Exhibition halls, malls and visitor centres need a greeter that people notice and children like. We want an egg-shaped wheeled service robot with a changeable face, a voice and two arms for waving. It drives itself among visitors on hard indoor floors, alone or leading a group. Children will hang on its arms, adults will lean on its head, and hands will reach for its wheels. It must not drive off steps. Anyone must be able to stop its motion while the face and voice stay on. Staff change the battery while it stands on its wheels.

It is a premium product, and its finish matters more than the last saving. The maker is a small robot workshop that assembles by hand. Fifty robots a year can't pay for hardened production tools.

| Target | Value |
|---|---|
| Yearly number | 50 |
| Height | 900 to 1,100 mm |
| Width over the arms | 1,250 mm at most |
| Length | 900 mm at most |
| Mass | 70 kg at most |
| Speed | 1 m/s |
| Running time | 6 h at 110 W |
| Ramp, sill | 5 degrees, 5 mm |
| Arm swing from hanging | 160 degrees forward in 2.5 s, 50 back |
| Force at an arm's tip | 20 N at most |
| Gap between tyre and body | under 5 mm |
| Pull down on one hand | 150 N |
| Lean on top of the head | 300 N |
| Head's front edge | 150 N down, 100 N up |
| Push at 0.9 m, any direction | 100 N without falling |

**Design reasoning**

**What the crowd does to it**

The brief's hard cases come from people, not from the drive. A tall egg on small wheels gets pushed, leaned on and hung from. I carry 55 kg as the mass estimate. Adding up the pieces gives nearer 63 kg, so I use the light figure for stability and the heavy one for drive and strength.

**Three wheels, and the weight behind them**

Four wheels would need a rocker to keep all of them on an uneven floor. Three always touch, so I take two driven wheels in front and one twin castor at the tail. The track is 420 mm. A wider one would stand further out from under the belly, among visitors' feet. The castor's swivel stands 432 mm behind the drive axle, which keeps the robot within its length limit when the wheel trails.

On the 5 degree ramp 63 kg pulls back with 63 x 9.81 x sin 5 = 54 N. With a start at 1.5 m/s2 the wheels must push 148 N, which is 148 x 0.09 / 2 = 6.7 Nm each. Hub servo motors of 180 mm give 5 Nm rated and 12 Nm peak, and steady climbing takes only 2.4 Nm. They turn at 640 degrees a second, or 1.0 m/s. Geared motors inboard would fill the belly, where I want a scanner and the wheel driver. Spring-applied brakes of 6 Nm hold 133 N without power.

The danger is pitching forward. I estimate the centre of mass at 333 mm up and 151 mm behind the axle. At 55 kg that holds 540 N x 0.151 m = 81 Nm, and at 63 kg 93 Nm. Peak torque gives 2 x 12 / 0.09 x 0.333 = 89 Nm, which lifts the castor of the lighter robot. I answer in three ways.

- Mass goes aft. The 7 kg battery lies 234 mm behind the axle. Set over the axle it would lose 16 Nm. The bar that carries the castor is solid steel, 80 x 40 mm and 7 kg. In aluminium it would lose about 14 Nm.
- The wheel driver's ramps hold starts and stops to 1.5 m/s2, which takes 55 x 1.5 x 0.333 = 27 Nm.
- A 30 mm roller stands inside each tyre, 70 mm ahead of the axle and 8 mm over the floor. It lands at 7 degrees of pitch. The weight then has a lever of 221 cos 7 - 310 sin 7 = 182 mm, or 98 Nm, and the tyres lose the grip that would tip the robot further.

**A frame inside an egg**

Formed shells are neither stiff nor exact, so a frame carries everything. A 5 mm steel base plate is its datum. On it stand four posts of 20 x 20 mm aluminium profile, joined by six rails. Three bent 5052 sheets carry the battery, the power parts and the computers. Laser cutting and bending need no tools of their own at 50 a year. A welded frame would need straightening and a jig.

For the skin, injection moulds are out at this volume, and hand-laid laminate costs labour on every piece. I form ABS sheet over simple tools, trim it on a router and paint it. This decides where the egg divides. Hood, two cheeks and belly pan each have to leave their tool, and the cheeks as one piece wouldn't. Formed walls vary around their nominal 4 mm, so whatever must lie flush is set from the outside: frames lie on beds of adhesive, and each seam tab gets a shim picked by measurement. The shells' lugs float 1.5 mm on their screws.

The visor is formed from smoked polycarbonate. A flat 19 inch display behind it gives the face. A projector would need a throw that the head doesn't have. Small covers, frames and collars are printed in PA12, which suits their curved backs and needs no tool.

Each wheel arch has a printed liner that follows the tyre at 3.5 mm, so that no child's finger is drawn in.

**Arms that give way**

One axis across the body is enough for a wave. A second would need motor and leads in the arm. The arm turns from 65 degrees back to 185 forward at 90 degrees a second. It weighs about 1.5 kg, so even with all of that 150 mm from the axis it needs 2.2 Nm; the gear motor is rated at 4 Nm. An overload clutch slips at 5 Nm, which is 5 / 0.335 = 15 N at the tip. It engages once a turn, so the encoder stays true.

A child's 150 N at the tip acts 233 mm outside the outer bearing. That is 35 Nm, or about 205 MPa on the motor's own 12 mm shaft, besides what its gearbox bearings would suffer. So a separate C45 shaft runs in two 6804 bearings 63 mm apart. The outer one takes 150 x 296 / 63 = 705 N. The shaft's weakest place is its cross hole of 6 mm in 18 mm: 31.4 Nm / 249 mm3 = 126 MPa. Normalised C45 yields at 305 MPa, so it bears a single pull even where the notch about doubles the stress. The tapped hole's fatigue has to be worked out. Housing, hub and stalk are turned from aluminium, and the paddle is a printed hollow shell.

**Power, senses and leads**

A lithium iron phosphate pack of 25.6 V and 30 Ah holds 768 Wh. It slides out through a door in the back, so staff can change it with the robot on its wheels. Either of two stop buttons, in series, opens a contactor that feeds only the drives, so face and voice stay on. One sits on the back. Nobody in the robot's way could reach it there, so the other sits on the front of the belly. Motors, castor, battery, driver, computers, display, sensors and fans are all bought.

Two front cliff sensors look at the floor 640 mm ahead of the wheels. A stop from 1 m/s takes 1 / (2 x 1.5) = 333 mm, plus 150 mm for a reaction of 0.15 s. The rear pair look about 320 to 400 mm behind the castor, depending on its swivel, and the robot backs at 0.3 m/s at most. One laser scanner looks out behind the visor and one under the belly.

Of the 57 leads none crosses a joint: the arms hold no electrics, and the wheel motors' leads leave through their fixed axles. Leads to hatches, door and pan have loops, so that these come off far enough to be unplugged.

**Building and opening it**

The base gets its wheels, castor and posts first. Battery tray, power tray, shoulders and the computer deck with the display follow upward, then the harness. The face goes on next, then the belly pan from below and the hood from behind and above. The anti-tip rollers go in after the pan, whose arches pass only their bare arms. Paddles come last. In service, three screws drop the belly hatch from the standing robot and bare the wheel motors' plugs.

**Check against the brief**

- Height: met, about 990 mm. Width: met, about 1,120 mm. Length: met, about 777 mm from the camera's dome to the trailing castor.
- Mass: not shown yet, at 55 kg estimated and 63 kg by adding up, which leaves 7 kg for harness, paint and the parts still missing from the model. It has to be weighed.
- Yearly number: met by the choice of processes. Cost: not costed.
- Speed: met, 1.0 m/s. Running time: met with a new pack, 768 / 110 = 7.0 h. Below 86 % of its capacity it must be replaced.
- Ramp and sill: the torque suffices, with 6.7 Nm on the ramp and 211 N x 29.6 mm = 6.2 Nm on a 5 mm sill, of 12 Nm per wheel. The rollers clear a ramp's foot by 2 mm less the loaded tyres' squash, which has to be measured; if they touch, they must sit higher. A sill over 8 mm meets them before the tyres.
- Steps: met. It stops within 483 of 640 mm ahead, and within 0.3 x 0.15 + 0.3 x 0.3 / 3 = 0.075 m of 0.32 m behind.
- Arm swing: met, 185 and 65 degrees, with 160 degrees in 1.8 s. Tip force: met, even on the way down, where the arm's own weight adds to the clutch's 15 N. Only paddle and stalk hang well off the axis, about 0.3 kg each at 160 and 55 mm: 0.3 x 9.81 x (0.16 + 0.055) = 0.6 Nm, and (5 + 0.6) / 0.335 = 16.7 N. The torque at which the clutch really slips is to be tested.
- Tyre gap: met, 3.5 mm.
- 150 N on a hand: the shaft bears it once, with fatigue still open; hub, stalk and paddle are to be tested. At a hanging arm's tip it tips with about 52 Nm against 55 Nm at the castor's worst position, too close to call on an estimated centre of mass. On an arm raised to its stop it tips with 56 Nm, so there the target is narrowly missed. A child of 25 kg who hangs there fully can pull the robot over. A roller under each flank, behind the wheel and just over the floor, must catch it; its reach, its gap at a ramp's crest and the blind strip its leg makes for the scanner under the belly have to be worked out.
- 300 N on the head: to be tested.
- Front edge: 150 N down is to be tested. For the lift I estimate about 92 N, so 100 N is probably missed. Whichever of hood, crown frame and display stand gives way first must be made stronger.
- 100 N push: missed sideways, where about 60 to 90 N tips it, depending on the castor. There the flank rollers must leave the weight a lever of 100 x 0.9 / 540 = 167 mm. Forward I estimate 104 N on the rollers, too close to count as met before a test; deep carpet that drags on them lowers this. If it falls short, they must reach further ahead and still clear a ramp's foot. Backward it holds over 115 N, even at the castor's worst position.

Three more weak spots remain. The front stop button stands only 380 mm up, because the visor fills the front above the belly; whether visitors find it there in time is to be tested. The arms have no brake and sink when power goes. A brake would lengthen their motors, and leads pass between the motors' backs, so its room has to be worked out. The rollers' landing load, about 750 N by estimate, needs a test. For such a shock they are rated at twice the load, 1,500 N. A roller 9 mm wide on one bearing takes only 900 N, so they are 14 mm wide and run on two.

**Not yet safe to hang on**

The flank rollers, the stronger front edge and the arms' brake are not in the model that follows. All three hold up its release.

design.py (build123d, millimetres) builds the pieces and their assembly, and ends with product, the parts list, where each made piece names the folder of its shop programs. Its other words: bodies: what moves as one, the first standing still; joins: how the copies of a body hold; joints: a tree, each at 0 in the pose drawn; rolls: how it runs on the floor; cables: drawn only; order: each copy with the way it comes from, and how far; show: about six seconds of the product at work; along: threaded on before the wire is fixed; yearly: how many are made in a year; spec: the ratings, loads, sizes and flows of such a product; drives: what moves each axis. Part 1 of 4:

FILE: design.py
"""Opti, an egg-shaped greeting robot on two hub motors and a tail castor. It faces -x; its left side is -y."""

from functools import cache
from math import cos, degrees, exp, radians, sin, tan, tanh

from build123d import *


# ---------------------------------------------------------------- outside
EGG_BOTTOM, EGG_WAIST, EGG_TOP, FLOOR_GAP = 44, 638, 928, 62
EGG_X, EGG_LEAN = 26, 0.14
EGG_DEPTH, DEPTH_TAPER = 306, 0.15  # half sizes at the waist, and what they lose for each millimetre up
EGG_WIDTH, WIDTH_TAPER = 358, 0.09
FULL_SIDE, FULL_BACK, FULL_BELLY, FULL_BROW, BROW_RISE = 2.5, 2.15, 2.06, 2.4, 130  # 2 is an ellipse
TEMPLE, TEMPLE_SPREAD, TEMPLE_SWELL = (-170, 260, 770), 90, 7
PEAK_X, PEAK_Z, PEAK_TOP, PEAK_WIDTH, PEAK_RUN, PEAK_FULL, PEAK_BLEND = -210, 583, 938, 266, 430, 3.8, (30, 66)
PEAK_FOOT, PEAK_FADE = 400, 500  # under this height the peak's fillet runs out into the egg
CROWN_X, CROWN_Z, CROWN_TILT, CROWN_HALF, CROWN_FULL, CROWN_BLEND = 64, 911, 9, (138, 144, 76), (2.3, 2.55), 58
WALL, VISOR_WALL, SEAM, BOND = 4, 3, 1.6, 0.15  # walls and bond line
LINING = WALL + BOND
HOOD_SHEET, BED_FLANGE = 7, 4  # no wall of the hood is thicker than its sheet, so its frames' flanges lie that deep, on beds of adhesive
PEAK_THICK, LINER_TILT = 14, 30
PEAK_EDGE = [(-271, 989), (-221, 832)]
PEAK_CORNER = [(-199, 793), (-162, 768)]
BROW_SEAM = [(-14, 719), (31, 680), (41, 625)]
FLANK_SEAM_ANGLE = 34
SKIRT_Z = 178  # where hood and belly pan meet
QUARTER = 50  # belly line and visor opening are drawn on a plane turned this far from the front
BELLY_LINE = [(241, 508), (209, 500), (178, 474), (147, 426), (116, 363), (79, 303), (31, 254), (-27, 217), (-95, 191), (-195, SKIRT_Z)]
VISOR_LINE = [(238, 523), (200, 514), (162, 498), (120, 489), (79, 496), (34, 526), (-6, 578), (-34, 640), (-50, 705), (-60, 765), (-65, 810)]
VISOR_TILT = 25
VISOR_BLANK = [(0, -72), (70, -80), (150, -91), (210, -75), (252, -28), (277, 40), (290, 110), (291, 180), (280, 245), (248, 312), (190, 356), (100, 378), (0, 383)]  # bonded rim
CAMERA_PANES, PANE_Z = {"oval": (31, (44, 26)), "round": (-26, (22, 22))}, 552  # the depth camera's windows in the visor: place across, and size
LENS_X, LENS_SIZE, LENS_BOW, LENS_CORNER = 50, (232, 136), 200, 16
LENS_SKIN, LENS_RIB, LENS_RIBS = 3, (3, 24), (-22, 14, 50, 86, 116)
RING_X, RING_Z, RING_TILT, RING_D, BEZEL_D, DOME_D = -333, 411, 5, 142, 92, 72
HATCH_Z, HATCH_SIZE, HATCH_CORNER, HATCH_GAP, DOOR_TOP = 502, (256, 560), 24, 0.8, 492  # one opening for battery door and service hatch
ARCH = [(-98, 174), (98, 174), (98, 251), (-50, 251), (-98, 214)]  # in plan, from the axle
ARCH_NOTCH, NIP_GAP, ARCH_WALL = (76, 60), 3.5, 2.5
AXLE_X, WHEEL_D, TYRE_WIDTH, TRACK, DISC_D = -124, 180, 52, 420, 124
TYRE_SHOULDER, DISC_RIM, DISC_DOME, DISC_SCREW_COUNT = 18, (8, 3), 14, 5
CASTOR_X, CASTOR_D, CASTOR_TRAIL, CASTOR_WIDTH = 308, 125, 43, 76
TAIL_END, TAIL_WIDTH, TAIL_Z = 350, 104, (148, 202)
TAIL_EDGE, TAIL_EDGE_X, TAIL_EDGE_HOLE = (12, 88, 14), 340, (-20, 152)  # the contact edge across the tail, its seat, and the hole for its lead
SHOULDER_Z = 438
COLLAR_D, COLLAR_Y, COLLAR_HOLE_D = 196, 373, 176
COLLAR_EDGE = 0.8  # the rim ends in this radius, as a feather edge wouldn't print
BALL_D, BALL_Y, BALL_BACK = 112, 330, 344
STALK_D, STALK_Y, STALK_DROOP, STALK_REACH = 38, 348, 43, 126
PADDLE_SPREAD, PADDLE_FLAT, PADDLE_CUT, PADDLE_WALL, COVER_WALL = 22, 0.65, 39, 1.6, 1.6
PADDLE_RIM, PADDLE_END_WALL = 8, 5  # the rim's radius
PADDLE_ROWS = [(-70, 56), (-10, 70), (50, 79), (108, 83), (160, 79), (205, 67), (240, 46), (265, 0)]  # along the paddle, half width
OVAL_AT, OVAL_HALF = 89, (53, 67)
PALM_LINE = [(-70, 149), (-20, 154), (3, 170), (16, 208), (28, 275)]  # outward, along the paddle
ARM_BACK, ARM_FORWARD = 65, 185
LEFT_SWING, RIGHT_SWING = 13, 0

# ---------------------------------------------------------------- inside
# threads, holes and fits
PITCH = {3: 0.5, 4: 0.7, 5: 0.8, 6: 1.0, 8: 1.25, 12: 1.75, 22: 1.0}
TAP_DRILL = {3: 2.5, 4: 3.3, 5: 4.2, 6: 5.0, 8: 6.8, 12: 10.2}
CLEAR = {3: 3.4, 4: 4.5, 5: 5.5, 6: 6.6, 8: 9.0}
CLINCH = {4: (5.4, 7.9), 5: (6.4, 8.7)}  # shank and body
GROMMET_D, TIE_HOLE, SLACK_HOLE, SHORT_THREAD, PRESS = 32, 6, 6, 8, 0.02


def both_sides(*points):
    return [(x, side * y) for x, y in points for side in (-1, 1)]


# base
BASE_Z, BASE_T = 149, 5
BASE_TOP = BASE_Z + BASE_T
BASE_OUTLINE = [(-182, 176), (-44, 176), (-44, 246), (62, 236), (140, 176), (194, 60)]
AXLE_D, AXLE_FLATS, AXLE_END = 16, 14, 122
BLOCK_Y, BLOCK_SIZE, CAP_T, CLAMP_GAP = 148, (60, 44), 12, 0.5
BLOCK_HOLES = both_sides((-16, 12), (16, 12))
BLOCK_SLOT, BLOCK_THREAD = (AXLE_D + 0.1, AXLE_FLATS - CLAMP_GAP), 15
BLOCK_HEIGHT = BASE_Z - WHEEL_D / 2 + AXLE_FLATS / 2 - CLAMP_GAP
AXLE_CAP_Z = (WHEEL_D - AXLE_FLATS) / 2 - CAP_T
ROLLER_D, ROLLER_WIDTH, ROLLER_REACH, ROLLER_GAP = 30, 14, 70, 8  # an anti-tip roller inside each tyre, so far ahead of the axle and over the floor
ROLLER_THREAD, ROLLER_COLLAR, ROLLER_BORE, ROLLER_PLAY = (8, 6), (12, 2), 8, 0.06
ROLLER_AT = (AXLE_X - ROLLER_REACH, ROLLER_GAP + ROLLER_D / 2)
ROLLER_ARM_T, ROLLER_ARM_R, ROLLER_ARM_KNEE, ROLLER_ARM_EDGE = 5, 5, 57, 7  # sheet, radius of bend and corners, height where the slant begins, and rim round the bolts
ROLLER_ARM_Y = (TRACK - TYRE_WIDTH) / 2 - NIP_GAP - ROLLER_ARM_T  # its inner face
RIM_D, RIM_WIDTH = 140, 44
ARCH_SCREWS = [(-166, 165), (-16, 205)]
TAIL_BAR, TAIL_BAR_X, TAIL_BEVEL, TAIL_THREADS, TAIL_BOSS = (80, 40), (40, 321), 20, {6: 14, 12: 21}, (12, 30)  # the cover's bosses, and how high they sit in the bar
TAIL_BOLTS, TAIL_COVER_SCREWS = both_sides((124, 26), (178, 26)), [(236, 0), (266, 0)]
SHEET, DECK_T, BEND_R = 2, 3, 3
SPEAKERS, SOUND_SLOTS, FLOOR_SCANNER, SCANNER_Z = both_sides((58, 48)), both_sides((58, 44)), (-52, 0), 84  # the speakers' rear nuts stand beside the tail bar
BELLY_HATCH, BELLY_HATCH_CORNER, BELLY_HATCH_GAP, SCANNER_DROP, SPACER_STUD, REAR_SPACER = (140, 168), 24, 2, 80, 8, (2, 0)
GUARD_D, GUARD_Z, GUARD_LEG, GUARD_LEGS = 86, (37, 41), 12, {0: 6, 108: 20, -108: 20}  # each leg's bearing from the tail, and its width: they stand in the wheels' shadows
PAN_POSTS, PAN_POST_D, PAN_POST_THREAD = both_sides((-152, 70), (-4, 108)), 20, 13
RUBBER_T, PAN_WASHER = 2.5, 2  # a rubber washer free, and as far as its sleeve lets it be squeezed
BODY_WASHER, LOCK_WASHER = (5.3, PAN_POST_D, 1.5), (5.3, 9, 0.6)
PAN_POST_LENGTH = BASE_Z - FLOOR_GAP - WALL - PAN_WASHER
PAN_PINS, PAN_PIN_D, PIN_BUSH_D = both_sides((-262, 60)), 20, 24
LOOMS = both_sides((80, 115))  # where the cables climb from sheet to sheet

# frame of 20 x 20 profile with 6 mm slots, and its sheets
PROFILE, POST_X, POST_Y = 20, (-70, 110), 150
POSTS = both_sides(*((x, POST_Y) for x in POST_X))
SHELF_Z, TRAY_Z, DECK_Z = 222, 390, 500
CROSS_RAIL_Z = [z - PROFILE / 2 for z in (SHELF_Z, TRAY_Z, DECK_Z)]
POST_LENGTH, CROSS_RAIL_LENGTH = DECK_Z - BASE_TOP, 2 * POST_Y - PROFILE
RAIL_THREAD, RAIL_WASHER = 15, (5.5, 18, 2)  # washers ISO 7094
CORNER_LEG, CORNER_WALL, CORNER_HOLE, CORNER_TAB, CORNER_TAB_AT, TAB_HOLE = 28, 3, 18, (3, 5.8, 1.5), 4, 7
SHELF_SCREWS, DECK_SCREWS = [both_sides(*((x, y) for x in POST_X)) for y in (80, 122)]
TRAY_FRONT, TRAY_WIDTH, DECK_BACK, FLANGE, HOOD_LUG_Y = POST_X[0] - PROFILE / 2, 276, 272, 34, 96
DECK_OUTLINE = [(-284, 76), (-216, 168), (-146, 200), (-146, 296), (-108, 296), (-84, 200), (212, 200), (250, 180), (250, 138)]
SHELF_TOP, TRAY_TOP, DECK_TOP = SHELF_Z + DECK_T, TRAY_Z + DECK_T, DECK_Z + DECK_T
HOOD_SCREWS = [(side * HOOD_LUG_Y, z + FLANGE - 11) for z in (TRAY_Z, DECK_Z) for side in (-1, 1)]
SWITCH_PITCH = 45
TRAY_GROMMETS, DECK_GROMMETS = LOOMS, LOOMS + [(225, k * SWITCH_PITCH) for k in (-1, 0, 1)]

# battery: a case of BCI group 22NF, on its side. It lies far aft, so that the wheels' peak torque doesn't lift the castor
BATTERY, BATTERY_X, MAT, PAD, PAD_SQUEEZE, PAD_Z = (229, 208, 138), 110, 3, 12, 4, 296
BATTERY_Z, SHELF_X = SHELF_TOP + MAT, (POST_X[0] - PROFILE / 2, 240)
BATTERY_FRONT, STRAP_X, STRAP_WIDTH = BATTERY_X - BATTERY[0] / 2, BATTERY_X + BATTERY[0] / 2 + PAD - PAD_SQUEEZE + DECK_T / 2, 60
STRAP_SCREWS, BATTERY_STOP_SCREWS = [(side * 18, HOOD_SCREWS[0][1]) for side in (-1, 1)], both_sides((BATTERY_FRONT - 24, 55))

# cliff sensors: the place of the front one's lens and of the rear one's bracket, each with its look in plan from +x
FRONT_CLIFF, REAR_CLIFF = ((-250, 160, 547), 160), ((255, 64, TRAY_TOP), 30)
CLIFF_BORE, CLIFF_SLOT, POCKET_WALL, POCKET_PLAY, POCKET_RIM = 12, (30, 15), 2, 0.3, 6
CLIFF_SENSOR, CLIFF_DIP, CLIFF_RISER, CLIFF_SLANT = (22, 30, 14), 45, 48, 40
CLIFF_HOLES, CLIFF_FOOT_HOLES = both_sides((0, 10)), both_sides((-19, 8))

# shells' fastenings: a lug floats 1.5 mm each way on its screw
UPPER_LUG, LOWER_LUG, LUG_T, LUG_SLEEVE, LUG_HOLE, LUG_WASHER = (-128, 278), (30, 220), 6, (8, 10), 9.9, (5.3, 15, 2)  # washers DIN 7349
SLEEVE, SLEEVE_HOLE = (5.5, 7), 6.9
BROW_SCREWS, BROW_BACK = [(-28, 190), (28, 190)], -22
TAB_D, TAB_T, TAB_CROWN, SHIM, SHIM_AT = 26, 4, 0.35, (9, 14, 1), 6.5
SEAM_TABS, BELLY_TABS = (0.12, 0.25, 0.39, 0.74, 0.88), (0.3, 0.5, 0.7, 0.9)  # shares of each line's length

# bought units: case, and middle on its sheet
EAR, EAR_T = 6, 3
UNITS = {
    "Link fuse holder": ((30, 28, 20), (60, 58)),
    "Brake reserve": ((84, 56, 36), (61, -14)),
    "Inertial sensor": ((36, 30, 16), (-50, -84)),
    "Contactor": ((78, 48, 42), (136, 84)),
    "Fuse block": ((70, 84, 30), (140, -13)),
    "Converter": ((70, 60, 30), (-50, 0)),
    "Navigation computer": ((120, 100, 52), (185, -130)),
    "Face computer": ((120, 100, 36), (185, 130)),
    "Router": ((90, 54, 30), (-8, -134)),
    "Amplifier": ((80, 54, 30), (-8, 134)),
    "Laser scanner": ((56, 56, 20), (-234, 0)),
    "Speaker": ((76, 76, 64), SPEAKERS[0]),
    "Wheel driver": ((97, 138, 31), (-90, 0)),
    "Voltage clamp": ((60, 40, 25), (-24, 45)),
    "Microphone array": ((20, 64, 8), (134, 0)),
}
TRAY_UNITS, DECK_UNITS, CROSSWISE = list(UNITS)[:4], list(UNITS)[4:11], ("Converter", "Brake reserve", "Laser scanner")
MICROPHONES, MICROPHONE_Z = [-24, -8, 8, 24], 957
TOUCH_FOIL, TOUCH_CASE, TOUCH_AT = ((146, 214), (-34, -22)), (30, 30, 20), (-316, 0, 262)  # the foil's angles round the waist and under it

# boards
PCB = 1.6
BOARD, BOARD_AT, STANDOFF = (90, 170), (172, -44), 10
BOARD_HOLES = both_sides((-40, 80), (40, 80)) + [(-26, 8), (26, 2)]
BOARD_PLUGS = {"link": (-36, 66), "supply": (-36, 45), "coil": (-36, 31), "stop": (-36, 16), "ring": (-36, 1), "crown": (-36, -11), "left fan": (-36, -23), "right fan": (-36, -35), "charger": (-36, -47), "sonar": (-36, -62),
               "battery": (36, 58), "wheels": (36, 42), "left shoulder": (36, 26), "right shoulder": (36, 10), "computer": (36, -6), "inertial": (36, -42),
               "front left": (-24, -76), "front right": (-8, -76), "rear left": (8, -76), "rear right": (24, -76), "release": (20, 76), "low sonar": (36, -56), "tail edge": (36, -68), "nose": (36, -28), "front stop": (-4, 76)}
RING_BOARD, RING_BOARD_Z, RING_FLOOR, RING_PCD, DIFFUSER_BACK = (132, 96), -28, -32, 114, -12
RING_CAMERA_HOLES, RING_PLUG_AT, RING_TURN, CARRIER_PCD, CARRIER_T = [(-14, 0), (14, 0)], (0, -59), 50, 150, 3
CROWN_BOARD, CROWN_FLOOR = (130, 60), 928
CROWN_HOLES, CROWN_PLUG_AT, CROWN_SCREWS = both_sides((-58, 23), (58, 23)), (57, 0), both_sides((LENS_X - 50, 62), (LENS_X + 50, 62))

# face: a 19 inch panel with VESA 100 holes
DISPLAY, DISPLAY_AT, DISPLAY_LEAN, VESA = (428, 278, 22), (-138, 0, 700), 19, 100
STAND_WIDTH, STAND_TOP, STRUT_X, CAMERA_AT, CAMERA_DIP, DEPTH_CAMERA = 130, 886, 14, (-263, 0, 554), 20, (25, 90, 25)
DEPTH_LENSES = (-26, 23, 36)

# shoulder: sizes along its axis from the robot's middle; bearings 6804, keys DIN 6885, circlip DIN 471
BEARING, RACES = (20, 32, 7), (23.8, 24.3)
PLATE_AT, PLATE_T, PLATE_HEIGHT = POST_Y + PROFILE / 2, 7, 84
PLATE_FACE = PLATE_AT + PLATE_T
PLATE_HOLES = both_sides(*((x, 28) for x in POST_X))
PLATE_PIN, PIN_HOLE, PIN_SLOT = (5, 20), 5.1, 8  # a spring pin in each post sets the plate's height: the front one in a hole, the rear one in a slot
MOTOR_D, MOTOR_LENGTH, MOTOR_PILOT, MOTOR_PCD, MOTOR_SHAFT = 52, 125, 32, 40, (12, 188)
HOUSING_PILOT, HOUSING_FLANGE, HOUSING_PCD, HOUSING_DS, HOUSING_STEP, HOUSING_END = (60, 2), 6, 72, (58, 52), 232, 312
PLATE_RECESS = HOUSING_PILOT[1] + 0.3
CLUTCH_D, CLUTCH_AT, SET_SCREW_AT = 40, (170, 224), 176
BEARING_AT = (240, 303)
SHAFT_AT, SHAFT_END_D, SHAFT_COLLAR_D = (200, 338), 18, 23.5
KEY, KEY_AT, KEY_DEPTH = (6, 18), 212, 3.5
CIRCLIP, SEAT_D, RELIEF_D, RELIEF = (19, 1.2), 20.01, 19.8, (251, 299)  # the bearings' seats are ground to k5
CAP_D, CAP_FACE, CAP_PCD, FELT, FELT_BORE = 108, 318, 42, (28, 311, 315), 22.5
COLLAR_PCD, COLLAR_FLOOR = 97, 4
HUB_D, HUB_AT, HUB_BORE_DEPTH, HUB_SCREW_AT, HUB_FLAT = 54, (323, 374), 15.5, 330, (26, 16)  # the flat's distance from the axis, and its width
STALK_SEAT, STALK_SPIGOT, STALK_BORE, STALK_FLOOR, DOWEL_R = 16, (16, 3), 22, 11, 13.5
STALK_RECESS, HUB_THREAD = STALK_SPIGOT[1] + 0.5, 16
STALK_DOWEL, DOWEL_DEPTH, STALK_PIN_HOLE = (4, 10), 6, (4.2, 5)
STALK_SOCKET, SOCKET_FLOOR, SOCKET_PCD, WAVE_WASHER = 22, 6, 30, (4.3, 9, 0.5)
STALK_LENGTH = STALK_REACH + STALK_SOCKET - STALK_SEAT
STOP_SPACER, STOP_RADII, STOP_HEIGHT, STOP_SCREW_ANGLE = (6.2, 10, 6), (28, 41.5), 19, 20
BUFFER_R, BUFFER, OVERRUN = 34, (10, 3), 5  # the hub's screw meets a buffer so many degrees past each end of the range
MID_SWING = (ARM_FORWARD - ARM_BACK) / 2

# hatch: panel holes 22.3 with key notches 3.2 to IEC 60947-5-1, fans 80 with holes on 71.5
PANEL_HOLE, PANEL_T, HATCH_SEAT, HATCH_BOSS, HATCH_RIB, SWITCH_BODY = 22.3, 3, 2.5, 6.5, 380, (44, 44, 34)
KEY_NOTCH, KEY_PLAY, SWITCH_PEG, SWITCH_PEG_AT = (24.1 - PANEL_HOLE / 2, 3.2), 0.2, 5, 18
SWITCH_X, SWITCH_Z, SWITCH_WELL, SWITCH_PANEL_SCREWS = 300, 563, (136, 46), both_sides((254, 68))
SWITCH_HOLES = [(k * SWITCH_PITCH, SWITCH_Z) for k in (-1, 0, 1)]  # main switch, brake release and charging socket
STOP_AT, STOP_WELL, SONAR_AT, SONAR_WELL = (306, 0, 730), 66, (325, 0, 642), 36  # the mushroom stands 13 mm proud of the skin
FRONT_STOP_AT, FRONT_SEAT = (110, 380), (58, 46, 2)  # place across and up; the seat's width, its hole in the belly pan, and how far it stands out
LOW_SONAR_AT = (290, 0, 300)
GRIPS, GRIP = [(296, side * 72, 722) for side in (-1, 1)], (56, 28)
FAN, FAN_HOLES, FAN_X, FANS = (80, 25), 71.5, 305, [(side * 61, SONAR_AT[2]) for side in (-1, 1)]
HATCH_FRAME, HATCH_OPENING, OPENING_Z = (HATCH_SIZE[0] + 44, HATCH_SIZE[1] + 28), (BATTERY[1] + 5, 546), 498
HATCH_SILL, HATCH_LINTEL = (229, 209), (DECK_BACK + 1, 774)  # ribs across the frame, under and over its opening
DOOR_SCREWS, HATCH_SCREWS = [[(side * 120, z) for z in heights for side in (-1, 1)] for heights in ((248, DOOR_TOP - 20), (DOOR_TOP + 20, 758))]

# ---------------------------------------------------------------- the skin, from which the shells are cut
CORE = Vector(0, 0, SHOULDER_Z)
AXLE_Z = WHEEL_D / 2
ROUND_SHOULDERS = Plane(CORE, x_dir=(0, 0, 1), z_dir=(0, 1, 0))  # angles run from the top toward the back
ROUND_WAIST = Plane(CORE, x_dir=(1, 0, 0), z_dir=(0, 0, 1))  # angles run from the back toward the right
QUARTER_VIEW = Plane((0, 0, 0), x_dir=(-sin(radians(QUARTER)), -cos(radians(QUARTER)), 0), z_dir=(-cos(radians(QUARTER)), sin(radians(QUARTER)), 0))
VISOR_VIEW = Plane(CORE, x_dir=(0, -1, 0), z_dir=(-cos(radians(VISOR_TILT)), 0, sin(radians(VISOR_TILT))))
BELLY_TOOL = Plane(CORE, x_dir=(0.5, -0.8, -0.2), z_dir=(-0.4, 0, -1))  # it lies across the corners of its sheet
HOOD_TOOL, LEFT_CHEEK_TOOL, RIGHT_CHEEK_TOOL = (Plane(CORE, Vector(0, 0, 1).cross(Vector(pull)), pull) for pull in ((0.9, 0, 1), (-0.55, -0.82, -0.16), (-0.55, 0.82, -0.16)))
RING_FACE = Plane((RING_X, 0, RING_Z), x_dir=(0, -1, 0), z_dir=(-cos(radians(RING_TILT)), 0, sin(radians(RING_TILT))))
FAR = 600
ON_FLOOR = (Align.CENTER, Align.CENTER, Align.MIN)
HANGING = (Align.CENTER, Align.CENTER, Align.MAX)
FLIP = Rot(180, 0, 0)


def blend(a, b, radius):
    """Two bodies as one, with a fillet between them."""
    return min(a, b) - max(1 - abs(a - b) / radius, 0) ** 3 * radius / 6


def oval(u, v, w, plan, side):
    return ((abs(u) ** plan + abs(v) ** plan) ** (side / plan) + abs(w) ** side) ** (1 / side) - 1


def egg(x, y, z):
    """About how far a point lies outside the egg, which leans back and has a flat underside."""
    up = z - EGG_WAIST
    back = x - EGG_X - EGG_LEAN * up
    full = FULL_BACK if back > 0 else FULL_BELLY + (FULL_BROW - FULL_BELLY) * (1 + tanh(up / BROW_RISE)) / 2
    height = EGG_TOP - EGG_WAIST if up > 0 else EGG_WAIST - EGG_BOTTOM
    out = EGG_WIDTH * oval(back / (EGG_DEPTH - DEPTH_TAPER * up), y / (EGG_WIDTH - WIDTH_TAPER * up), up / height, full, FULL_SIDE)
    out -= TEMPLE_SWELL * exp(-sum((a - b) ** 2 for a, b in zip((x, abs(y), z), TEMPLE)) / TEMPLE_SPREAD**2)
    return -blend(-out, z - FLOOR_GAP, 6)


def hooded(x, y, z):
    """The egg with its peak and crown."""
    peak = 250 * oval(y / PEAK_WIDTH, max(z - PEAK_Z, 0) / (PEAK_TOP - PEAK_Z), max(x - PEAK_X, 0) / PEAK_RUN, PEAK_FULL, 3) + max(PEAK_FOOT - z, 0) ** 2 / PEAK_FADE
    c, s, dx, dz = cos(radians(CROWN_TILT)), sin(radians(CROWN_TILT)), x - CROWN_X, z - CROWN_Z
    crown = CROWN_HALF[2] * oval((dx * c - dz * s) / CROWN_HALF[0], y / CROWN_HALF[1], (dx * s + dz * c) / CROWN_HALF[2], *CROWN_FULL)
    soft = PEAK_BLEND[0] + (PEAK_BLEND[1] - PEAK_BLEND[0]) * exp(-((y / 215) ** 6))
    return blend(blend(egg(x, y, z), peak, soft), crown, CROWN_BLEND)


def on_skin(skin, start, way):
    """Where a line from inside meets the skin, and the outward normal there."""
    (x, y, z), (u, v, w), inside, outside = tuple(start), tuple(way), 0, 800
    for _ in range(24):
        t = (inside + outside) / 2
        inside, outside = (t, outside) if skin(x + t * u, y + t * v, z + t * w) < 0 else (inside, t)
    x, y, z = x + t * u, y + t * v, z + t * w
    return Vector(x, y, z), Vector(skin(x + 1, y, z) - skin(x - 1, y, z), skin(x, y + 1, z) - skin(x, y - 1, z), skin(x, y, z + 1) - skin(x, y, z - 1)).normalized()


def steps(first, last, step):
    count = max(round(abs((last - first) / step)), 3)
    return [first + (last - first) * k / count for k in range(count + 1)]


def wall_loft(rows, outer, inner):
    """A wall between two depths under the skin, lofted through flat sections: one for each row of skin points, in a plane with the core."""
    sections = []
    for row in rows:
        flat = (row[-1][0] - row[0][0]).cross(row[0][0] - CORE).normalized()
        row = [(p, (n - flat * n.dot(flat)) / (1 - n.dot(flat) ** 2)) for p, n in row]
        faces = [Edge.make_spline([p - n * depth for p, n in row], parameters=list(range(len(row)))) for depth in (outer, inner)]
        sections.append(Wire([faces[0], Edge.make_line(faces[0] @ 1, faces[1] @ 1), faces[1], Edge.make_line(faces[1] @ 0, faces[0] @ 0)]))
    return Solid.make_loft(sections)


def panel(skin, fan, around, across, outer, inner, step=4):
    """A piece of wall whose sections fan out round the plane's normal."""
    way = lambda a, b: (fan.x_dir * cos(radians(a)) + fan.y_dir * sin(radians(a))) * cos(radians(b)) + fan.z_dir * sin(radians(b))
    return wall_loft([[on_skin(skin, fan.origin, way(a, b)) for b in steps(*across, step)] for a in steps(*around, step)], outer, inner)


def belly_curve(rise=0):
    level = Vector(-1, 0)
    line = Edge.make_spline([Vector(p) for p in BELLY_LINE], [level, level], scale=False)
    return Edge.make_spline([line @ t + (line % t).cross(Vector(0, 0, 1)) * rise for t in steps(0, 1, 1 / 16)], [level, level], scale=False)


def visor_curve():
    return Edge.make_spline([Vector(p) for p in VISOR_LINE], [Vector(-1, 0), Vector(-0.1, 1)], scale=False)


def above_belly_line(rise):
    """All that lies over the belly line on the right side."""
    curve = belly_curve(rise)
    first, last = curve @ 0, curve @ 1
    with BuildPart() as zone:
        with BuildSketch(QUARTER_VIEW):
            with BuildLine():
                add(curve)
                Polyline(last, (-FAR, last.Y), (-FAR, 2 * FAR), (FAR, 2 * FAR), (FAR, first.Y), first)
            make_face()
        extrude(amount=FAR, both=True)
    return zone.part


def seam_line(gap):
    """The seam from the peak's corner through the shoulder to the skirt, seen from the side; a positive gap moves it into the hood."""
    knee = [(x + gap * u, z + gap * w) for (x, z), (u, w) in zip([PEAK_CORNER[1], *BROW_SEAM], [(0.3, 0.95), (0.3, 0.95), (0.9, 0.45), (1, -0.1)])]
    with BuildLine() as line:
        Line(*knee[:2])
        ThreePointArc(*knee[1:])
        Polyline(knee[-1], (gap, SHOULDER_Z), (gap + (SHOULDER_Z - SKIRT_Z - gap) * tan(radians(FLANK_SEAM_ANGLE)), SKIRT_Z + gap))
    return line.wire()


def hood_outline():
    seam = seam_line(SEAM / 2)
    with BuildSketch() as outline:
        with BuildLine():
            add(seam)
            Polyline(seam @ 1, (FAR, (seam @ 1).Y), (FAR, 2 * FAR), (PEAK_EDGE[0][0], 2 * FAR), *PEAK_EDGE)
            ThreePointArc(PEAK_EDGE[1], PEAK_CORNER[0], seam @ 0)
        make_face()
        with Locations((0, SHOULDER_Z)):
            Circle(COLLAR_HOLE_D / 2, mode=Mode.SUBTRACT)
    return outline.sketch


def cheek_outline():
    seam = seam_line(-SEAM / 2)
    with BuildSketch() as outline:
        with BuildLine():
            add(seam)
            Polyline(seam @ 1, seam @ 1 + (seam % 1) * 20, (-FAR, 0), (-FAR, (seam @ 0).Y), seam @ 0)
        make_face()
        with Locations((0, SHOULDER_Z)):
            Circle(COLLAR_HOLE_D / 2, mode=Mode.SUBTRACT)
    return outline.sketch


def visor_outline():
    with BuildSketch() as outline:
        with BuildLine():
            Spline(*VISOR_BLANK, *[(-y, v) for y, v in VISOR_BLANK[-2:0:-1]], periodic=True)
        make_face()
    return outline.sketch


def window(at, size, corner, grow=0):
    with BuildSketch() as outline:
        with Locations(at):
            RectangleRounded(size[0] + 2 * grow, size[1] + 2 * grow, corner + grow)
    return outline.sketch


def lens_outline(grow=0):
    """Its ends are bowed in plan, so that they run level over the crown."""
    with BuildSketch() as outline:
        with Locations((LENS_X, 0)):
            Rectangle(FAR, LENS_SIZE[1] + 2 * grow)
        for side in (-1, 1):
            with Locations((LENS_X + side * (LENS_SIZE[0] / 2 - LENS_BOW), 0)):
                with Locations(Rot(0, 0, 90)):
                    Circle(LENS_BOW + grow, mode=Mode.INTERSECT)
        fillet(outline.vertices(), LENS_CORNER + grow)
    return outline.sketch


def hatch_outline(grow=0):
    return window((0, HATCH_Z), HATCH_SIZE, HATCH_CORNER, grow)


def tail_opening():
    return window((0, sum(TAIL_Z) / 2 - 2), (TAIL_WIDTH + 4, TAIL_Z[1] - TAIL_Z[0] + 8), 7)


def prism(plane, outline, length=FAR, both=False):
    with BuildPart() as body:
        with BuildSketch(plane):
            add(outline)
        extrude(amount=length, both=both)
    return body.part


def on_tool(tool, shell):
    """A formed shell as it stands on its tool, from which it is pulled along z."""
    with BuildPart() as formed:
        add(tool.location.inverse() * shell.solid())
    return formed.part


def mirrored(piece, about=Plane.XZ):
    with BuildPart() as other:
        add(piece)
        mirror(about=about, mode=Mode.REPLACE)
    return other.part


def crown_panel(outer, inner):
    return panel(hooded, ROUND_SHOULDERS, (-13, 24), (-14, 14), outer, inner, 1.5)


def back_panel(outer, inner):
    return panel(egg, ROUND_SHOULDERS, (32, 140), (-33, 33), outer, inner)


# ---------------------------------------------------------------- shells
def make_hood():
    with BuildPart() as hood:
        add(panel(hooded, ROUND_SHOULDERS, (-34, 152), (-80, 80), 0, WALL, 2))
        add(prism(Plane.XZ, hood_outline(), both=True), mode=Mode.INTERSECT)
        add(prism(Plane.XY.offset(EGG_WAIST), lens_outline()), mode=Mode.SUBTRACT)
        add(prism(Plane.YZ, hatch_outline()), mode=Mode.SUBTRACT)
        add(prism(Plane.YZ, tail_opening()), mode=Mode.SUBTRACT)
    return on_tool(HOOD_TOOL, hood.part)


@cache
def make_right_cheek():
    """The cheeks meet in the narrow neck under the visor: as one piece they wouldn't leave the tool."""
    with BuildPart() as cheek:
        add(panel(egg, ROUND_WAIST, (38, 184), (-52, 52), 0, WALL))
        add(prism(Plane.XZ.offset(-BOND), cheek_outline(), -FAR), mode=Mode.INTERSECT)  # neck joint
        add(above_belly_line(SEAM / 2), mode=Mode.INTERSECT)
        with BuildSketch(QUARTER_VIEW):
            with BuildLine():
                edge = visor_curve()
                add(edge)
                Polyline(edge @ 1, (FAR, (edge @ 1).Y), edge @ 0 - (edge % 0) * 20, edge @ 0)
            make_face()
        extrude(amount=FAR, mode=Mode.SUBTRACT)
    return on_tool(RIGHT_CHEEK_TOOL, cheek.part)


def make_left_cheek():
    return mirrored(make_right_cheek(), Plane.YZ)


def arch_outline(notched):
    with BuildSketch() as outline:
        with Locations((AXLE_X, 0)):
            Polygon(*ARCH, align=None)
        if notched:  # for the axle's clamp
            with Locations((AXLE_X, ARCH[0][1])):
                Rectangle(*ARCH_NOTCH, align=(Align.CENTER, Align.MAX))
        fillet(outline.vertices(), 14)
    return outline.sketch


def belly_openings():
    """Wheel arches, and the openings of the underside."""
    with BuildSketch() as holes:
        add(arch_outline(notched=True))
        mirror(about=Plane.XZ)
        with Locations(*SOUND_SLOTS):
            with GridLocations(16, 0, 4, 1):
                SlotOverall(56, 8, rotation=90)  # sound and cooling air
        add(window(FLOOR_SCANNER, BELLY_HATCH, BELLY_HATCH_CORNER, BELLY_HATCH_GAP))
        with Locations(*PAN_POSTS):
            Circle(SLEEVE[1] / 2 + 1)
    return holes.sketch


def make_belly_pan():
    with BuildPart() as pan:
        add(panel(egg, ROUND_SHOULDERS, (134, 287), (-60, 60), 0, WALL, 2.5))
        above = above_belly_line(-SEAM / 2).split(Plane.XZ, Keep.BOTTOM)
        add(above + above.mirror(Plane.XZ), mode=Mode.SUBTRACT)
        add(prism(Plane.XY, belly_openings(), SKIRT_Z + 20), mode=Mode.SUBTRACT)
        add(prism(Plane.YZ, tail_opening()), mode=Mode.SUBTRACT)
        with BuildSketch(RING_FACE):
            Circle(RING_D / 2 + 0.5)
        extrude(amount=30, both=True, mode=Mode.SUBTRACT)
        with Locations(FRONT_STOP):
            Cylinder(FRONT_SEAT[1] / 2, 60, mode=Mode.SUBTRACT)
    return on_tool(BELLY_TOOL, pan.part)


def in_visor(start, way):
    """Where a line from inside passes the middle of the visor's wall, and the outward normal there."""
    point, normal = on_skin(egg, start, way)
    return point - Vector(way) * (LINING + VISOR_WALL / 2) / normal.dot(Vector(way)), normal


def pane_face(shape):
    point, normal = in_visor((0, CAMERA_PANES[shape][0], PANE_Z), (-1, 0, 0))
    return Plane(point, Vector(0, 0, 1).cross(normal), normal).offset(-VISOR_WALL / 2)


def pane_outline(shape, grow=0):
    length, height = (size + 2 * grow for size in CAMERA_PANES[shape][1])
    with BuildSketch() as outline:
        if length > height:
            SlotOverall(length, height)
        else:
            Circle(height / 2)
    return outline.sketch


def front_cliff_eye(side):
    """The middle of a front cliff sensor's face; it looks along z."""
    (x, y, z), look = FRONT_CLIFF
    return Pos(x, side * y, z) * Rot(0, 0, side * look) * Rot(0, 90 + CLIFF_DIP, 0) * Rot(0, 0, 180 * (side < 0))


def cliff_slot(side, grow=0):
    """The open slot by which that sensor's beam leaves the visor, seen along the visor's pull."""
    eye = Plane(front_cliff_eye(side))
    middle = VISOR_VIEW.to_local_coords(in_visor(eye.origin, eye.z_dir)[0])
    with BuildSketch() as outline:
        with Locations((middle.X, middle.Y)):
            SlotOverall(*(size + 2 * grow for size in CLIFF_SLOT), rotation=90)
    return outline.sketch


def make_visor_window():
    with BuildPart() as visor:
        add(panel(egg, ROUND_SHOULDERS, (-88, -4), (-56, 56), LINING, LINING + VISOR_WALL))
        add(prism(VISOR_VIEW, visor_outline()), mode=Mode.INTERSECT)
        for shape in CAMERA_PANES:
            add(prism(pane_face(shape), pane_outline(shape, BOND), 10, both=True), mode=Mode.SUBTRACT)
        for side in (-1, 1):
            add(prism(VISOR_VIEW, cliff_slot(side)), mode=Mode.SUBTRACT)
    return on_tool(VISOR_VIEW, visor.part)


def make_oval_camera_pane():
    return prism(Plane.XY, pane_outline("oval"), VISOR_WALL)


def make_round_camera_pane():
    return prism(Plane.XY, pane_outline("round"), VISOR_WALL)


def make_crown_lens():
    with BuildPart() as lens:
        add(crown_panel(0, WALL))
        add(prism(Plane.XY.offset(EGG_WAIST), lens_outline(-0.6)), mode=Mode.INTERSECT)
        add(crown_panel(LENS_SKIN, 8) & prism(Plane.XY.offset(EGG_WAIST), lens_outline(-12)), mode=Mode.SUBTRACT)  # thinner, to pass light
        with BuildSketch(mode=Mode.PRIVATE) as ribs:  # they bear a person who leans on the crown
            with Locations([(x, 0) for x in LENS_RIBS]):
                Rectangle(LENS_RIB[0], LENS_SIZE[1] - 19)
        add(crown_panel(LENS_SKIN / 2, LENS_RIB[1]) & prism(Plane.XY.offset(EGG_WAIST), ribs.sketch))
        with Locations([(UNITS["Microphone array"][1][0], y, MICROPHONE_Z) for y in MICROPHONES]):
            Cylinder(2, 40, align=ON_FLOOR, mode=Mode.SUBTRACT)  # sound ports
    return lens.part


def liner_section(angle):
    """A channel from the peak's rim back to just short of the visor; its two ribs take the glue."""
    way = Vector(0, sin(radians(angle)), cos(radians(angle)))

    def under(x, depth):
        point, normal = on_skin(hooded, (x, 0, EGG_WAIST), way)
        return point - way * depth / normal.dot(way)

    (x0, z0), (x1, z1) = PEAK_EDGE
    z = under(x1, 0).Z
    front = x1 + (x0 - x1) * (z - z1) / (z0 - z1) + max(z1 - z, 0) ** 2 / 130
    back = -92 - 220 * way.Y**10
    drop = (under(back, PEAK_THICK) - on_skin(egg, (back, 0, EGG_WAIST), way)[0]).dot(way) + 1.5
    sloping = lambda x, depth: under(x, depth) - way * drop * ((x - front) / (back - front)) ** 2
    face, floor = [Edge.make_spline([sloping(x, depth) for x in steps(a, b, (b - a) / 7)]) for a, b, depth in ((front, back, PEAK_THICK), (back - 6, front + 10, PEAK_THICK - 2.5))]
    rear = Wire.make_polygon([face @ 1, under(back, LINING), under(back - 6, LINING), floor @ 0], close=False)
    rim = Wire.make_polygon([floor @ 1, under(front + 10, LINING), under(front, LINING), face @ 0], close=False)
    return Wire([face, *rear.edges(), floor, *rim.edges()])


@cache
def make_right_peak_liner():
    """The underside of the peak, which gives it its thick rim."""
    sections = [Rot(LINER_TILT, 0, 0) * liner_section(angle) for angle in steps(0.02, 61, 4)]  # in halves
    with BuildPart() as liner:
        add(Solid.make_loft(sections))
    return liner.part


def make_left_peak_liner():
    return mirrored(make_right_peak_liner())


# ---------------------------------------------------------------- paddles: z runs up the paddle, y outward
SOCKET = Plane.XY.rotated((90 - STALK_DROOP - PADDLE_SPREAD, 0, 0))
PADDLE_END = Plane.XY.rotated((PADDLE_CUT, 0, 0)).offset(2)
LEDGE, CLIP_WIDTH = 7, 14  # under the covers
COVER_CLIP = [(-8.8, 8), (-8.8, -18), (-4, -18), (0.6, -1.6), (-0.3, 0.35), (-2.2, 0.35), (-1.8, -1.6), (-5.6, -15.8), (-6.6, -15.8), (-6.6, 8)]  # from the ledge's lower edge; the barb lies 25 degrees to the pull
PRY_NOTCH = (8, 1.5)


@cache
def paddle_body(depth=0):
    """The paddle's egg, that far under its skin."""
    widest = max(r for _, r in PADDLE_ROWS)
    outline = Edge.make_spline([Vector(r, -s) for s, r in PADDLE_ROWS], [Vector(0.25, -1), Vector(-1, 0)], scale=False)
    with BuildPart() as body:
        for t in steps(0, 0.992, 1 / 24):
            point, slope = outline @ t, outline % t
            radius = point.X + depth * slope.Y
            with BuildSketch(Plane.XY.offset(point.Y - depth * slope.X)):
                Ellipse(radius, radius * (widest * PADDLE_FLAT - depth) / (widest - depth))
        loft()
    return body.part


def oval_zone(grow=0):
    with BuildPart() as zone:
        with BuildSketch(Plane.XZ.offset(-15)):
            with Locations((0, -OVAL_AT)):
                Ellipse(OVAL_HALF[0] + grow, OVAL_HALF[1] + grow)
        extrude(amount=-60)
    return zone.part


def palm_zone(grow=0):
    points = [(out + grow, grow - s) for out, s in PALM_LINE]
    with BuildPart() as zone:
        with BuildSketch(Plane.YZ):
            with BuildLine():
                Spline(points)
                Polyline(points[-1], (points[0][0], points[-1][1]), points[0])
            make_face()
        extrude(amount=100, both=True)
    return zone.part


def paddle_blank(depth, end):
    """The egg cut off so far under its socket's end; the rim is rounded to follow the skin, so that the wall keeps its thickness there."""
    with BuildPart() as blank:
        add(paddle_body(depth))
        split(bisect_by=PADDLE_END.offset(-end), keep=Keep.BOTTOM)
        fillet(blank.faces().filter_by(GeomType.PLANE).sort_by(Axis.Z)[-1].edges(), PADDLE_RIM - depth)
    return blank.part


@cache
def make_paddle():
    room = paddle_blank(PADDLE_WALL, PADDLE_END_WALL) - oval_zone(4) - palm_zone(4) + paddle_blank(PADDLE_WALL + COVER_WALL, PADDLE_END_WALL + COVER_WALL)
    hollow, end_wall = [PADDLE_END.location * Pos(0, 0, 82) * Solid.make_sphere(radius).rotate(Axis.X, 90) for radius in (92, 96)]
    with BuildPart() as paddle:
        add(paddle_blank(0, 0))
        fillet(paddle.faces().filter_by(GeomType.PLANE).sort_by(Axis.Z)[0].edges(), 6)
        add(hollow, mode=Mode.SUBTRACT)
        add(room - end_wall, mode=Mode.SUBTRACT)
        for zone in (oval_zone, palm_zone):  # a rebate and an opening for each cover
            add(zone() - paddle_body(COVER_WALL + BOND), mode=Mode.SUBTRACT)
            add(zone(-LEDGE), mode=Mode.SUBTRACT)
        with BuildPart(SOCKET.offset(-STALK_SOCKET - SOCKET_FLOOR)) as boss:
            Cylinder(26, STALK_SOCKET + SOCKET_FLOOR + 8, align=ON_FLOOR)
            fillet(boss.edges().sort_by(Axis.Z)[-1], 6)
        with Locations(SOCKET.offset(-STALK_SOCKET)):
            Cylinder(STALK_D / 2 + 0.2, 40, align=ON_FLOOR, mode=Mode.SUBTRACT)
            with PolarLocations(SOCKET_PCD / 2, 3, 90):
                Cylinder(CLEAR[4] / 2, SOCKET_FLOOR, align=HANGING, mode=Mode.SUBTRACT)
            Cylinder(5, SOCKET_FLOOR, align=HANGING, mode=Mode.SUBTRACT)  # for a long key to the stalk's bolt
    return paddle.part


@cache
def make_paddle_cover():
    """Snaps into the opening through which the arm's screws are reached; a blade in its notch lifts it."""
    wide, long = (half - LEDGE for half in OVAL_HALF)
    with BuildPart() as cover:
        add(paddle_body())
        add(oval_zone(-0.3), mode=Mode.INTERSECT)
        add(paddle_body(COVER_WALL + BOND), mode=Mode.SUBTRACT)
        with Locations((0, 0, -OVAL_AT - OVAL_HALF[1])):
            Box(PRY_NOTCH[0], FAR, 2 * PRY_NOTCH[1], mode=Mode.SUBTRACT)
        for out in (Vector(wide, 0, 0), Vector(-wide, 0, 0), Vector(0, 0, long), Vector(0, 0, -long)):  # four clips
            radius = (wide * long) ** 2 / out.length**3
            arc = degrees(CLIP_WIDTH / radius)
            hits = paddle_body(PADDLE_WALL + COVER_WALL).find_intersection_points(Axis(out - (0, 0, OVAL_AT), (0, 1, 0)))
            edge = max((point for point, _ in hits), key=lambda point: point.Y)
            with BuildSketch(Plane(edge, out, out.cross(Vector(0, 1, 0)))):
                Polygon(*COVER_CLIP, align=None)
            axis = Axis(edge - out.normalized() * radius, (0, 1, 0))
            add(revolve(axis=axis, revolution_arc=arc, mode=Mode.PRIVATE).rotate(axis, -arc / 2) & paddle_body(COVER_WALL / 2))
    return cover.part


@cache
def make_palm_cap():
    """Closes the paddle's tip, through which the loose powder is emptied after printing."""
    with BuildPart() as cap:
        add(paddle_body())
        add(palm_zone(-0.3), mode=Mode.INTERSECT)
        add(paddle_body(COVER_WALL), mode=Mode.SUBTRACT)
    return cap.part


# ---------------------------------------------------------------- features that many pieces share
def turned(profile, mode=Mode.ADD):
    """Revolves a closed profile of radius and height about z."""
    with BuildSketch(Plane.XZ) as section:
        Polygon(*profile, align=None)
    revolve(section.sketch, Axis.Z, mode=mode)


def drilled(d, depth):
    Cylinder(d / 2, depth, align=HANGING, mode=Mode.SUBTRACT)


def tapped(d, depth):
    drilled(d, depth)
    drilled(TAP_DRILL[d], depth + 3 * PITCH[d])


def keyed_hole():
    """A panel hole with its notch, which lies toward -x."""
    drilled(PANEL_HOLE, PANEL_T)
    Box(*KEY_NOTCH, PANEL_T, align=(Align.MAX, Align.CENTER, Align.MAX), mode=Mode.SUBTRACT)

def key_lug():
    """What a device has on its neck to enter that notch."""
    Box(*(size - KEY_PLAY for size in KEY_NOTCH), PANEL_T - KEY_PLAY, align=(Align.MAX, Align.CENTER, Align.MAX))


def circle_of(count, diameter, start=0):
    return [(diameter / 2 * cos(radians(start + 360 * k / count)), diameter / 2 * sin(radians(start + 360 * k / count))) for k in range(count)]


def at(points, z=0, plane=Plane.XY):
    return [plane.location * Pos(x, y, z) for x, y in points]


def on(places, *inner):
    """The inner places, within each of the outer ones."""
    return [place * spot for place in places for spot in inner]


def under(points, z=0, plane=Plane.XY):
    return on(at(points, z, plane), FLIP)


def up(z):
    return Pos(0, 0, z)


def plan(places):
    return [(place.position.X, place.position.Y) for place in places]


def ears(name, *middles):
    size, middle = UNITS[name]
    pair = circle_of(2, size[1] + 2 * EAR, 0 if name in CROSSWISE and not middles else -90)
    return [(x + u, y + v) for x, y in middles or [middle] for u, v in pair]


def tie_holes(grommets):
    """Two beside each grommet, for the cable tie that takes the pull off the plugs."""
    return [(x - GROMMET_D / 2 - 10, y + side * 6) for x, y in grommets for side in (-1, 1)]


# ---------------------------------------------------------------- printed pieces on and in the shells
@cache
def make_right_collar():
    """A dish whose rim runs out on the shells and holds their edges."""
    rim, lip, hole = COLLAR_D / 2, BALL_D / 2 + 0.5, COLLAR_HOLE_D / 2 - 1
    with BuildPart() as collar:
        with BuildSketch(Plane.XY.offset(SHOULDER_Z)):
            with BuildLine():
                Polyline((rim + 20, 338), (lip + 3, 338), (lip + 3, CAP_FACE), (42.5, CAP_FACE), (42.5, CAP_FACE + COLLAR_FLOOR), (lip, CAP_FACE + COLLAR_FLOOR), (lip, 350), (rim - 7, COLLAR_Y - 0.5))
                ThreePointArc((rim - 7, COLLAR_Y - 0.5), (rim - 3, COLLAR_Y), (rim, COLLAR_Y - 3))
                RadiusArc((rim, COLLAR_Y - 3), (rim + 20, 338), -46)
            make_face()
            Polygon((lip + 3, 330), (hole - 3, 330), (hole - 3, 362.5), (hole - 5.5, 362.5), (lip + 3, 348), align=None, mode=Mode.SUBTRACT)
        revolve(axis=Axis(CORE, (0, 1, 0)))
        shells = panel(egg, ROUND_WAIST, (62, 118), (-28, 28), -0.6, 50)
        add(shells - Pos(CORE) * Rot(-90, 0, 0) * Solid.make_cylinder(hole, FAR), mode=Mode.SUBTRACT)
        fillet(collar.faces().filter_by(GeomType.BSPLINE)[0].outer_wire().edges(), COLLAR_EDGE)
        with Locations(*[CAP_PLACES[1] * place for place in at(circle_of(3, COLLAR_PCD, 90), CAP_FACE + COLLAR_FLOOR)]):
            drilled(CLEAR[4], COLLAR_FLOOR)
    return collar.part


def make_left_collar():
    return mirrored(make_right_collar())


@cache
def make_seam_tab():
    """Half of it is bonded behind a cheek's edge."""
    with BuildPart() as tab:
        with BuildSketch(Plane.XZ):
            with BuildLine():
                Polyline((0, 0), (0, -TAB_T), (TAB_D / 2, -TAB_T), (TAB_D / 2, -TAB_CROWN))
                TangentArc((0, 0), (TAB_D / 2, -TAB_CROWN), tangent=(1, 0))
            make_face()
        revolve(axis=Axis.Z)
        with Locations((TAB_D / 2, 0, -TAB_CROWN - SHIM[2])):
            Box(TAB_D, 2 * TAB_D, TAB_T, align=ON_FLOOR, mode=Mode.SUBTRACT)
    return tab.part


@cache
def make_seam_shim():
    """Drawn for equal walls. Formed walls differ, so each tab gets one from 0.5 to 2.5 thick, by the two edges as measured there, which brings the skins flush to 0.25."""
    return prism(Plane.XY, window((0, 0), SHIM[:2], 2), SHIM[2])


@cache
def make_right_cliff_pocket():
    """Bonded behind the visor's slot, it holds a front cliff sensor at the end of a black tube: nothing lies in the beam. The sensor slides in from the side."""
    (length, width, height), eye, depth = CLIFF_SENSOR, front_cliff_eye(1), LINING + VISOR_WALL + BOND
    behind_visor = lambda outer, inner: panel(egg, ROUND_WAIST, (132, 166), (2, 30), outer, inner)
    skin = POCKET_WALL + POCKET_PLAY
    with BuildPart() as pocket:
        with Locations(eye * Pos(0, -skin / 2, skin)):
            Box(length + 2 * skin, width + skin, height + skin + POCKET_WALL, align=HANGING)
        with Locations(eye):
            Cylinder(CLIFF_BORE / 2 + POCKET_WALL, 50, align=ON_FLOOR)
        add(behind_visor(-30, depth + POCKET_WALL / 2), mode=Mode.SUBTRACT)
        add(behind_visor(depth, depth + POCKET_WALL) & prism(VISOR_VIEW, cliff_slot(1, POCKET_RIM)))
        with Locations(eye):
            Cylinder(CLIFF_BORE / 2, 60, align=ON_FLOOR, mode=Mode.SUBTRACT)
        with Locations(eye * up(-height)):
            Box(length + 2 * POCKET_PLAY, width + 2 * POCKET_PLAY, height + POCKET_PLAY, align=ON_FLOOR, mode=Mode.SUBTRACT)
            with Locations(*CLIFF_HOLES):
                drilled(CLEAR[3], POCKET_WALL)
    return pocket.part


def make_left_cliff_pocket():
    return mirrored(make_right_cliff_pocket())


def cheek_lug(screw, seat, section):
    """A foot on the frame and a pad that is bonded to the cheek."""
    with BuildPart() as lug:
        with BuildSketch(Plane.YZ.offset(screw[0])):
            Polygon(*[(screw[1] + y, seat + z) for y, z in section], align=None)
        extrude(amount=18, both=True)
        add(panel(egg, ROUND_WAIST, (70, 124), (-52, 28), -60, LINING, 6), mode=Mode.SUBTRACT)
        with Locations((*screw, seat + LUG_T)):
            drilled(LUG_HOLE, LUG_T)
    return lug.part


@cache
def make_right_upper_lug():
    return cheek_lug(UPPER_LUG, DECK_TOP, [(-12, 0), (75, 0), (75, 56), (42, 56), (36, 26), (14, LUG_T), (-12, LUG_T)])


@cache
def make_right_lower_lug():
    return cheek_lug(LOWER_LUG, BASE_TOP, [(-12, 0), (18, 0), (60, 48), (125, 48), (125, 100), (98, 100), (72, 72), (12, LUG_T), (-12, LUG_T)])


def make_left_upper_lug():
    return mirrored(make_right_upper_lug())


def make_left_lower_lug():
    return mirrored(make_right_lower_lug())


CARRIER_SCREWS = circle_of(3, CARRIER_PCD, 90)


def pin_arm(x, y):
    """It reaches back from the ring and ends in a ball, since the pan rises on a slant."""
    root, top = RING_X + 19, DECK_Z - 5
    with BuildPart() as arm:
        with BuildSketch(Plane.XZ.offset(-y)):
            Polygon((root, RING_Z + 26), (x + 9, top - 16), (x + 9, top), (x - 9, top), (root, RING_Z + 58), align=None)
        extrude(amount=9, both=True)
        with Locations((x, y, DECK_Z + DECK_T / 2)):
            Sphere(PAN_PIN_D / 2)
    return arm.part


def make_ring_housing():
    """Bonded behind the belly pan's opening, it seats the diffuser."""
    rim = RING_D / 2
    with BuildPart() as housing:
        add([RING_FACE.location.inverse() * pin_arm(*pin) for pin in PAN_PINS])
        drilled(RING_D - 2, 100)
        with Locations(up(RING_FLOOR)):
            drilled(RING_D + 2, 100)
        turned([(rim - 3, RING_FLOOR), (rim, RING_FLOOR), (rim, -17), (rim + 13, -17), (rim + 13, 0), (rim + 0.3, 0), (rim + 0.3, DIFFUSER_BACK), (rim - 3, DIFFUSER_BACK)])
        add(RING_FACE.location.inverse() * panel(egg, ROUND_WAIST, (160, 200), (-25, 15), -20, LINING), mode=Mode.SUBTRACT)
        with Locations(under(CARRIER_SCREWS, RING_FLOOR)):
            Cylinder(5, 16, align=HANGING)
            drilled(4, 7.5)
    return housing.part


def make_ring_bezel():
    """Holds the dome, and keeps the lamp's light from the camera."""
    bezel, dome, back = BEZEL_D / 2 - BOND, DOME_D / 2 + 0.3, RING_FLOOR + 1
    flange = [(bezel, DIFFUSER_BACK - 2), (bezel + 2, DIFFUSER_BACK - 2), (bezel + 2, DIFFUSER_BACK), (bezel, DIFFUSER_BACK)]
    with BuildPart() as piece:
        turned([(bezel - 3, back), (bezel, back), *flange, (bezel, 3), (bezel - 2, 5), (dome + 3, 5), (dome, 3), (dome, -4), (dome - 3, -4), (dome - 3, -7), (bezel - 3, -12)])
    return piece.part


def make_ring_carrier():
    """Comes off the ring housing with lamp board and camera."""
    with BuildPart() as carrier:
        with BuildSketch(Plane.XY.offset(RING_FLOOR)):
            Circle(RING_D / 2)
            with Locations(*CARRIER_SCREWS):
                Circle(8)
        extrude(amount=-CARRIER_T)
        with Locations(at(circle_of(3, RING_PCD, RING_TURN), RING_BOARD_Z)):
            Cylinder(4.5, 10, align=HANGING)
            drilled(4, 8)
        for d, points in ((CLEAR[3], RING_CAMERA_HOLES + CARRIER_SCREWS), (14, [(0, 0), RING_PLUG_AT])):
            with Locations(at(points, RING_FLOOR)):
                drilled(d, CARRIER_T)
    return carrier.part


DIFFUSER_FRONT = [(BEZEL_D / 2, 2.5), (RING_D / 2 - 12, 1.5), (RING_D / 2 - 1.5, -1), (RING_D / 2, -2.5)]


def make_ring_diffuser():
    with BuildPart() as diffuser:
        turned([(BEZEL_D / 2, DIFFUSER_BACK), (RING_D / 2, DIFFUSER_BACK), *reversed(DIFFUSER_FRONT)])
    return diffuser.part


def front_stop_face():
    """Where the front stop button sits, just outside the skin."""
    point, normal = on_skin(egg, (0, *FRONT_STOP_AT), (-1, 0, 0))
    return Plane(point, Vector(0, 0, 1).cross(normal), normal).offset(FRONT_SEAT[2])


def make_front_stop_seat():
    """Bonded over a hole in the belly pan, it gives the front stop button a flat panel."""
    with BuildPart() as seat:
        Cylinder(FRONT_SEAT[0] / 2, 8, align=HANGING)
        fillet(seat.edges().group_by(Axis.Z)[-1], 1)
        add(FRONT_STOP.inverse() * panel(egg, ROUND_WAIST, (148, 174), (-23, 4), -BOND, 30), mode=Mode.SUBTRACT)
        Cylinder(FRONT_SEAT[1] / 2 - 0.5, PANEL_T, align=HANGING)
        keyed_hole()
    return seat.part


def crown_flange():
    return prism(Plane.XY.offset(EGG_WAIST), lens_outline(12))


def make_crown_frame_bed():
    """The adhesive takes up what the formed wall has more or less than drawn."""
    with BuildPart() as bed:
        add(crown_panel(LINING, HOOD_SHEET - BOND) & crown_flange())
        add(prism(Plane.XY.offset(EGG_WAIST), lens_outline(1)), mode=Mode.SUBTRACT)
    return bed.part


def make_crown_frame():
    """Bedded under the crown's opening with its ledge at the lens's depth from the outside."""
    floor = Plane.XY.offset(CROWN_FLOOR)
    with BuildPart() as frame:
        add(prism(floor, lens_outline(-6), 80))
        add(crown_panel(-70, LINING + 1.5), mode=Mode.SUBTRACT)
        add(crown_panel(LINING, HOOD_SHEET + 1) & prism(Plane.XY.offset(EGG_WAIST), lens_outline(-1)))
        add(crown_panel(HOOD_SHEET, HOOD_SHEET + BED_FLANGE) & crown_flange())
        add(prism(floor, lens_outline(-8.5)), mode=Mode.SUBTRACT)
        add(prism(floor, lens_outline(-7), WALL).split(Plane.YZ.offset(BROW_BACK), Keep.BOTTOM))
        with BuildSketch(Plane.XZ):
            front, back, foot = STAND_BACK, STAND_BACK - LUG_T, STAND_TOP - 28
            Polygon(behind_screen(front, foot), behind_screen(back, foot), behind_screen(back, CROWN_FLOOR), (BROW_BACK - 30, CROWN_FLOOR), behind_screen(front, STAND_TOP + 6), align=None)
        extrude(amount=BROW_SCREWS[1][0] + 14, both=True)
        with Locations(at(BROW_SCREWS, STAND_BACK, SCREEN)):
            drilled(LUG_HOLE, LUG_T)
        with Locations(under(CROWN_SCREWS, CROWN_FLOOR)):
            Cylinder(6, 10, align=HANGING)
            drilled(4, 7.5)
    return frame.part


def make_crown_lamp_tray():
    """Carries lamp board and microphones."""
    with BuildPart() as tray:
        add(prism(Plane.XY.offset(CROWN_FLOOR), lens_outline(-6), -CARRIER_T))
        split(bisect_by=Plane.YZ.offset(BROW_BACK + 2))
        with Locations(at(CROWN_SCREWS, CROWN_FLOOR)):
            drilled(CLEAR[3], CARRIER_T)
        with Locations((LENS_X, 0, CROWN_FLOOR + 6)):
            with Locations(*CROWN_HOLES):
                Cylinder(4.5, 6, align=HANGING)
                drilled(4, 7.5)
            with Locations(CROWN_PLUG_AT):
                drilled(14, 9)
        with Locations(at(ears("Microphone array"), MICROPHONE_Z)):
            Cylinder(4.5, MICROPHONE_Z - CROWN_FLOOR, align=HANGING)
            drilled(4, 7.5)
        with Locations((*UNITS["Microphone array"][1], CROWN_FLOOR)):
            drilled(14, CARRIER_T)
    return tray.part


def hatch_seats(screws=DOOR_SCREWS + HATCH_SCREWS):
    return [Plane(point, z_dir=normal).location for point, normal in (on_skin(egg, (0, y, z), (1, 0, 0)) for y, z in screws)]


def hatch_flange():
    return prism(Plane.YZ, window((0, HATCH_Z), HATCH_FRAME, 38))


def make_hatch_frame_bed():
    """The adhesive takes up what the formed wall has more or less than drawn."""
    with BuildPart() as bed:
        add(back_panel(LINING, HOOD_SHEET - BOND) & hatch_flange())
        add(prism(Plane.YZ, hatch_outline(1)), mode=Mode.SUBTRACT)
    return bed.part
